**Hand-over: visit to a 200 mm etch line**

The customer runs plasma etch chambers and needs a spare focus ring: the ring that lies round the wafer on the pedestal, shields the shoulder and makes the wafer's edge etch like its centre. Plasma wears it away. We expect to sell 600 a year.

**Fixed by the chamber** (heights from the pedestal's level shoulder)
- Wafer: SEMI M1, 200 x 0.725 mm, one flat 57.5 mm long.
- Chuck: aluminium like the pedestal, 194.5 mm across, with a flat 93.05 mm from its axis, ends rounded at 10 mm. Its top is at 4.275 mm. A foot 1 mm high projects 7 mm all round.
- Cover the shoulder out to 272 mm across; the next part begins at 280 mm.
- The blade passes above 10 mm.

**Duty**
- Cl2, HBr, CF4 and O2 plasma, 0.01 mbar and up, 1.2 kW at 13.56 MHz. Ring 20 to 120 °C; chuck and pedestal 20 to 80 °C.
- Helium pushes behind the wafer, so the wafer may rest on the chuck only.
- No metals may reach the wafer. Plasma-facing surfaces Ra 0.8 µm or finer.

**Targets**
- Etch rate within 5% of the centre, up to 5 mm from the wafer's edge.
- At least 150 plasma hours.
- A wafer set down 1.5 mm off centre must still find its place. One set down on centre must not touch the ring.
- Fitted by gloved fingertips: 600 g at most, and any edge takes a 10 N push.
- Fitters have put spares on upside down. That must show before pump-down.
- It must not lift during pump-down.
- Works cost about 700 US dollars.

**Our side:** we make chamber spares, with metal machining, sheet work, welding, plastics, furnaces, and glass and ceramic working in house. Castings, mouldings, sintered parts, coatings and raw stock come from outside suppliers.

---

## What the chamber dictates

All heights count from the pedestal's shoulder. The wafer's back lies at 4.275 mm and its top at 4.275 + 0.725 = 5.0 mm. Its flat lies √(100² − 28.75²) = 95.78 mm from the axis.

The mechanical loads are small:

- the ring's own weight
- a 10 N push on an edge
- gas trapped underneath during pump-down

The hard cases are fits: a growing aluminium chuck inside the ring, a misplaced wafer above it, and a wafer that must not rest on it.

## Which material may wear away beside a wafer

| Material | For | Against |
|---|---|---|
| Quartz glass | erosion frees almost only silicon and oxygen; 2.2 g/cm³ | CF4 plasma wears it |
| Silicon | as clean | Cl2 and HBr plasma etch it readily; needs a very large crystal |
| Alumina | wears slowly | frees aluminium; this volume would weigh 215 cm³ × 3.9 = 840 g |

Quartz glass wins. Plate stock of this size also suits the cost aim better than silicon. The ring stays bare, as a coating would only add something else to erode.

## One raised ring

| Layout | Result |
|---|---|
| Flat ring, 5 mm high, level with the wafer | nothing guides a misplaced wafer; upside down it would still drop over the chuck |
| Wear ring inside a separate cover ring | only the inner piece is replaced, but there is a second set of ground fits and a slit for polymer to collect in |
| One piece with a raised land | one blank and one set of fits; all of it is scrapped when worn |

I take the single piece. It serves the cost aim, because only one body is ground and checked.

The land stands 9 mm high, under the blade's 10 mm. Upside down, the bore starts 9 − 4.2 = 4.8 mm above the shoulder, over the chuck's top at 4.275 mm. The ring then slides about 2.3 mm each way before it meets the chuck's foot, which a fitter notices. At 8 mm high the bore would start at 3.8 mm and locate on the chuck, and the mistake would pass.

The outside diameter is 276 mm.

## Centring on a chuck that grows

The ring could centre on the pedestal's 272 mm edge or on the chuck. From 20 to 80 °C aluminium grows 23 millionths per degree:

- Chuck: 194.5 × 0.000023 × 60 = 0.27 mm
- Pedestal edge: 272 × 0.000023 × 60 = 0.38 mm

The smaller diameter needs less play, and it also has the flat that stops rotation. The bore is 195 mm, which gives 0.5 mm of play cold and 0.23 mm hot. The quartz grows only about 0.01 mm.

The bore's flat lies 93.3 mm from the axis, 0.25 mm off the chuck's. It stops the ring within about 1° of turn. Its ends are rounded at 10 mm, which follows the chuck and lets a grinding wheel in.

## A pocket that guides the wafer and does not carry it

The ledge lies at 4.2 mm, 0.075 mm under the wafer's back. Held within 0.025 mm, it leaves at least 0.05 mm. A ledge above 4.275 mm would lift the wafer and let the helium out.

The pocket is 201.8 mm across, and its flat is parallel to the bore's. A centred wafer of nominal size has 0.9 mm all round and 0.77 mm at the ends of its flat. SEMI M1 also allows a wafer 0.2 mm larger with a flat 2.5 mm shorter, and that one sets the pocket's size. It has 0.43 mm at the ends of its flat, more than the ring's 0.25 mm of play. A 201 mm pocket would leave it 0.03 mm, and it could touch. The pocket's wall ends at 5.0 mm, level with the wafer's top.

Above the wall a lead-in opens to 205.3 mm at 50°. With half its weight still on the chuck, a wafer slides down it at any friction below tan (50° / 2) = 0.47; at 30° the limit would be 0.27. Outside it lie a shelf that falls outward at 4° and a bevel up to the land.

The lip under the ledge must fit between the wafer and the chuck's foot. The recess below it starts 1.5 mm up at the bore, 0.5 mm over the foot. At its root, under the pocket's wall, the lip is 2.5 mm thick. A 10 N push at the bore acts 3.4 mm from there. Spread over 6 mm of width, it gives 34 / (6 × 2.5² / 6) = 5.4 MPa. The sharp inner corner may double that. Clean ground quartz breaks at around 50 MPa. A 1 mm lip would see 34 MPa before the corner is counted.

## Seat, relief and trough

Only a band from 214 to 237 mm bears on the shoulder. Outside it, a relief starts 1.8 mm deep and runs out to a gap of about 0.5 mm under the rim. That gap lets gas out. Shut in over the relief's 0.0157 m², a pressure of 4.6 N / 0.0157 = 290 Pa, or 2.9 mbar, would lift the ring.

The relief also weakens the radio-frequency coupling there, and with it the ion attack. At a radius of 127 mm there are 7.1 mm of glass and 1.3 mm of vacuum. With a dielectric constant of 3.8 this equals 7.1 + 3.8 × 1.3 = 12 mm of glass, against 9 mm at the land, so about a quarter less coupling.

On top, a trough 1.2 mm deep separates the land from the rim. It leaves less than half of the surface outside the bevel to be lapped. Two V-grooves on 263 mm, one above and one below, leave 6 mm of glass between them.

## Grinding instead of moulding

At 600 a year no mould pays. Hot quartz is also too stiff to press to these fits, so a pressed blank would still be ground all over.

| Piece | Count | Material | Process |
|---|---|---|---|
| Focus ring | 1 | quartz glass | cored from plate, roughed with diamond wheels, annealed, fine-ground all over, lapped and polished |

What the process asks of the shape:

- **Stock:** 10 mm plate leaves 1 mm over the height. The first hole must stay inside the flat, so under 186 mm.
- **Sloped floors:** our grinder cuts deep hollows with a tilted wheel, at least 4° from level. Shelf and recess slope at 4°, and the trough and relief at 4° to 5°.
- **Level ledge:** this can't slope, so it takes many narrow passes, and polishing removes their marks.
- **One holding:** bore, ledge and pocket are ground together, so the wafer's place stays true to the chuck.
- **Lapped planes:** the seat is the lowest face, and land and rim are the highest. All three lap without obstruction and stay matt; the rest is polished.
- **Edges:** 0.25 mm chamfers at the bore and 0.6 mm at the outside resist chipping.

The only bought item is the plate. There are no fasteners or seals.

## Fitting it in the chamber

1. Vent the cooled chamber, lift out the worn ring and wipe the shoulder.
2. Line up the flats and lower the new ring level. Its weight holds it.
3. Check that it doesn't rock, and that it slides no more than 0.5 mm.
4. Pass a wafer, then pump down.

## Check against the brief

| Target | Verdict |
|---|---|
| Free on the chuck up to 80 °C | met: 0.23 mm of play left, 0.18 mm if the bore is 0.05 mm small |
| Cover 272 mm, clear 280 mm | met: 1.75 mm each way with the ring fully aside, cold |
| Under 10 mm high | met: 9 mm |
| 600 g at most | met: 215 cm³ × 2.2 = about 470 g |
| Fitted by gloved fingertips | not shown: a fingertip fits neither under the rim (0.5 mm) nor beside it (2 mm). The buyer must tell us how high the next part stands; if it hides the rim, the ring needs a grip that isn't in the model yet |
| Wafer rests on the chuck only | met: 0.05 mm clear at the ledge's upper limit |
| Wafer 1.5 mm aside finds its place | to be tested: the lead-in catches even the largest wafer up to 1.9 mm aside at the ends of the flat, ring at the end of its play, but it slides in only if friction stays under 0.47 |
| Centred wafer doesn't touch | met: the largest wafer with the shortest flat keeps 0.43 − 0.25 = 0.18 mm at the ends of the flat, ring at the end of its play, cold |
| 10 N on any edge | met by estimate: about 11 MPa in the lip's corner |
| Upside down shows | met: the ring slides about 2.3 mm each way |
| No lifting at pump-down | met: the relief is open all round, and the recess vents through the play at the bore. At 290 Pa air leaves at √(2 × 290 / 1.2) = 22 m/s, which empties the relief (0.02 l through 0.0004 m²) and the recess (0.01 l through 0.00015 m²) in about 3 ms, while a pump-down takes seconds |
| No metals | to be tested: quartz glass holds traces of metal, so its purity must be certified with the plate, and the finished surface must be cleaned of grinding and polishing residue and checked for metal |
| Ra 0.8 µm | to be tested, above all on the matt land and rim |
| Edge within 5% | to be tested in the chamber, also with the wafer against the pocket's wall: room for the largest wafer lets it lie 0.4 mm further aside than a 201 mm pocket would |
| 150 plasma hours | to be tested |
| 700 dollars | not costed; one piece, plate stock and the small lapped area serve it, but the plate's price and the machine hours must be added up before release |

Trade-offs I accept:

- A notched wafer doesn't fit the flatted pocket.
- A wafer more than about 2 mm aside can stay up on the shelf, and the robot must be taught again.
- Nothing physically prevents upside-down fitting; it only shows.
- The level ledge is slow to grind.

design.py (build123d, millimetres) builds the pieces and their assembly, and ends with product, the parts list, where each made piece names the folder of its shop programs. Its other words: order: each copy with the way it comes from, and how far; part_of: the larger machine; yearly: how many are made in a year; spec: the ratings, loads, sizes and flows of such a product.

FILE: design.py
from math import hypot, radians, tan

from build123d import *


# Diameters with a flat
BORE_D = 195
POCKET_D = 201.8  # wafer pocket 200, for a SEMI M1 wafer with a flat
LEAD_IN_D = 205.3  # catches a wafer that comes down 2 aside
SHELF_D = 211
BEVEL_D = 215
RECESS_D = 211
SEAT_D = 214
FLAT_INSET = 4.2  # as deep as the wafer's flat of 57.5
CORNER_R = 10  # room for the wheel at the ends of the flat

# Round diameters
LAND_D = 237
GROOVE_D = 263
RIM_D = 267
OUTSIDE_D = 276

# Heights over the seat, and depths
HEIGHT = 9  # upside down, the bore stands above the chuck and won't locate
POCKET_Z = 5  # level with the wafer's top
LEDGE_Z = 4.2  # 0.075 under the wafer's back
LIP_Z = 1.5  # over the chuck's foot
TROUGH_DEPTH = 1.2
RELIEF_DEPTH = 1.8
VENT_GAP = 0.5  # under the rim

# Slopes from the level
LEAD_IN_ANGLE = 50  # a wafer slides down it
GROOVE_ANGLE = 30
FLOOR_ANGLE = 4  # the wheel's least tilt, on shelf and recess

RIM_CHAMFER = 0.6
EDGE_BREAK = 0.25  # against chipping

LEAD_IN_Z = POCKET_Z + (LEAD_IN_D - POCKET_D) / 2 * tan(radians(LEAD_IN_ANGLE))
SHELF_Z = LEAD_IN_Z - (SHELF_D - LEAD_IN_D) / 2 * tan(radians(FLOOR_ANGLE))
RECESS_Z = LIP_Z + (RECESS_D - BORE_D) / 2 * tan(radians(FLOOR_ANGLE))


def groove(mouth_z, root_z):
    """The section of a groove inside the rim."""
    half = abs(root_z - mouth_z) / tan(radians(GROOVE_ANGLE))
    return (GROOVE_D / 2 - half, mouth_z), (GROOVE_D / 2, root_z), (GROOVE_D / 2 + half, mouth_z)


# Round hollows in (r, z): inner edge, root, outer edge. Their floors slope for the tilted wheel
TROUGH = (LAND_D / 2, HEIGHT), (LAND_D / 2 + TROUGH_DEPTH, HEIGHT - TROUGH_DEPTH), (RIM_D / 2, HEIGHT)
RELIEF = (LAND_D / 2, 0), (LAND_D / 2 + RELIEF_DEPTH, RELIEF_DEPTH), (OUTSIDE_D / 2, VENT_GAP)
UPPER_GROOVE = groove(HEIGHT, HEIGHT - TROUGH_DEPTH)
LOWER_GROOVE = groove(0, RELIEF_DEPTH)


def flatted(diameter, z):
    """An outline at height z, parallel to the bore, with its flat toward +Y."""
    with BuildSketch(Plane.XY.offset(z)) as outline:
        Circle(diameter / 2)
        split(bisect_by=Plane.XZ.offset(FLAT_INSET - diameter / 2))
        fillet(outline.vertices().group_by(Axis.Y)[-1], CORNER_R + (diameter - BORE_D) / 2)
    return outline.sketch


def make_focus_ring():
    with BuildPart() as ring:
        with BuildSketch():
            Circle(OUTSIDE_D / 2)
        extrude(amount=HEIGHT)

        # A trough above and a relief below; only the seat bears, so the relief pumps out under the rim
        with BuildSketch(Plane.XZ):
            Polygon(*TROUGH, align=None)
            Polygon(*UPPER_GROOVE, align=None)
            Polygon((OUTSIDE_D / 2, 0), *reversed(RELIEF), align=None)
            Polygon(*reversed(LOWER_GROOVE), align=None)
        revolve(axis=Axis.Z, mode=Mode.SUBTRACT)
        chamfer(ring.edges().filter_by(GeomType.CIRCLE).group_by(SortBy.RADIUS)[-1], RIM_CHAMFER)

        # Recess over the chuck's foot, inside the seat
        recess = [flatted(SEAT_D, 0), flatted(RECESS_D, RECESS_Z), flatted(BORE_D, LIP_Z)]
        loft(recess, ruled=True, mode=Mode.SUBTRACT)

        # Bevel, shelf and steep lead-in, from the land down to the wafer
        funnel = [flatted(BEVEL_D, HEIGHT), flatted(SHELF_D, SHELF_Z),
                  flatted(LEAD_IN_D, LEAD_IN_Z), flatted(POCKET_D, POCKET_Z)]
        loft(funnel, ruled=True, mode=Mode.SUBTRACT)

        # Wafer pocket; its ledge lies under the wafer's overhang
        extrude(flatted(POCKET_D, LEDGE_Z), HEIGHT, mode=Mode.SUBTRACT)

        # The bore centres the ring on the chuck, and its flat keeps it from turning
        extrude(flatted(BORE_D, 0), HEIGHT, mode=Mode.SUBTRACT)
        level = ring.edges().filter_by(Plane.XY)
        chamfer(level.filter_by(lambda e: hypot((e @ 0).X, (e @ 0).Y) < BORE_D / 2 + EDGE_BREAK), EDGE_BREAK)
    return ring.part


if __name__ == "__main__":
    assembly = Compound(children=[
        Location((0, 0, 0)) * make_focus_ring(),  # Focus ring-1
    ])

product = {
    "name": "Quartz focus ring",
    "yearly": 600,
    "part_of": "plasma etch chamber",  # it lies on the pedestal by its weight, and seals nothing
    "pieces": {
        # Land, rim and seat are lapped matt, and the rest is polished clear
        "Focus ring": {"folder": "focus_ring", "material": "quartz glass", "finish": "frosted glass"},
    },
    "order": [{"put": ["Focus ring-1"]}],
    "spec": {
        "size": [OUTSIDE_D, OUTSIDE_D, HEIGHT],
        "grams": 470,
        "mates": [
            ["Focus ring-1", "wafer pocket 200", [0, 0, LEDGE_Z], [0, 0, 1]],
            ["Focus ring-1", "centring bore with flat", [0, 0, LIP_Z], [0, 0, -1]],
            ["Focus ring-1", "pedestal seat", [0, 0, 0], [0, 0, -1]],
        ],
        "wafer": 200,
        "vacuum": ["Focus ring-1"],  # it lies wholly in the vacuum, and is no wall of it
        "wetted": ["Focus ring-1"],
        "meets": ["Cl2", "HBr", "CF4 plasma", "O2 plasma"],
        "mbar": 0.01,
        "range_c": [20, 120],  # the ring's; the cooled chuck in its bore stays under 80
    },
}
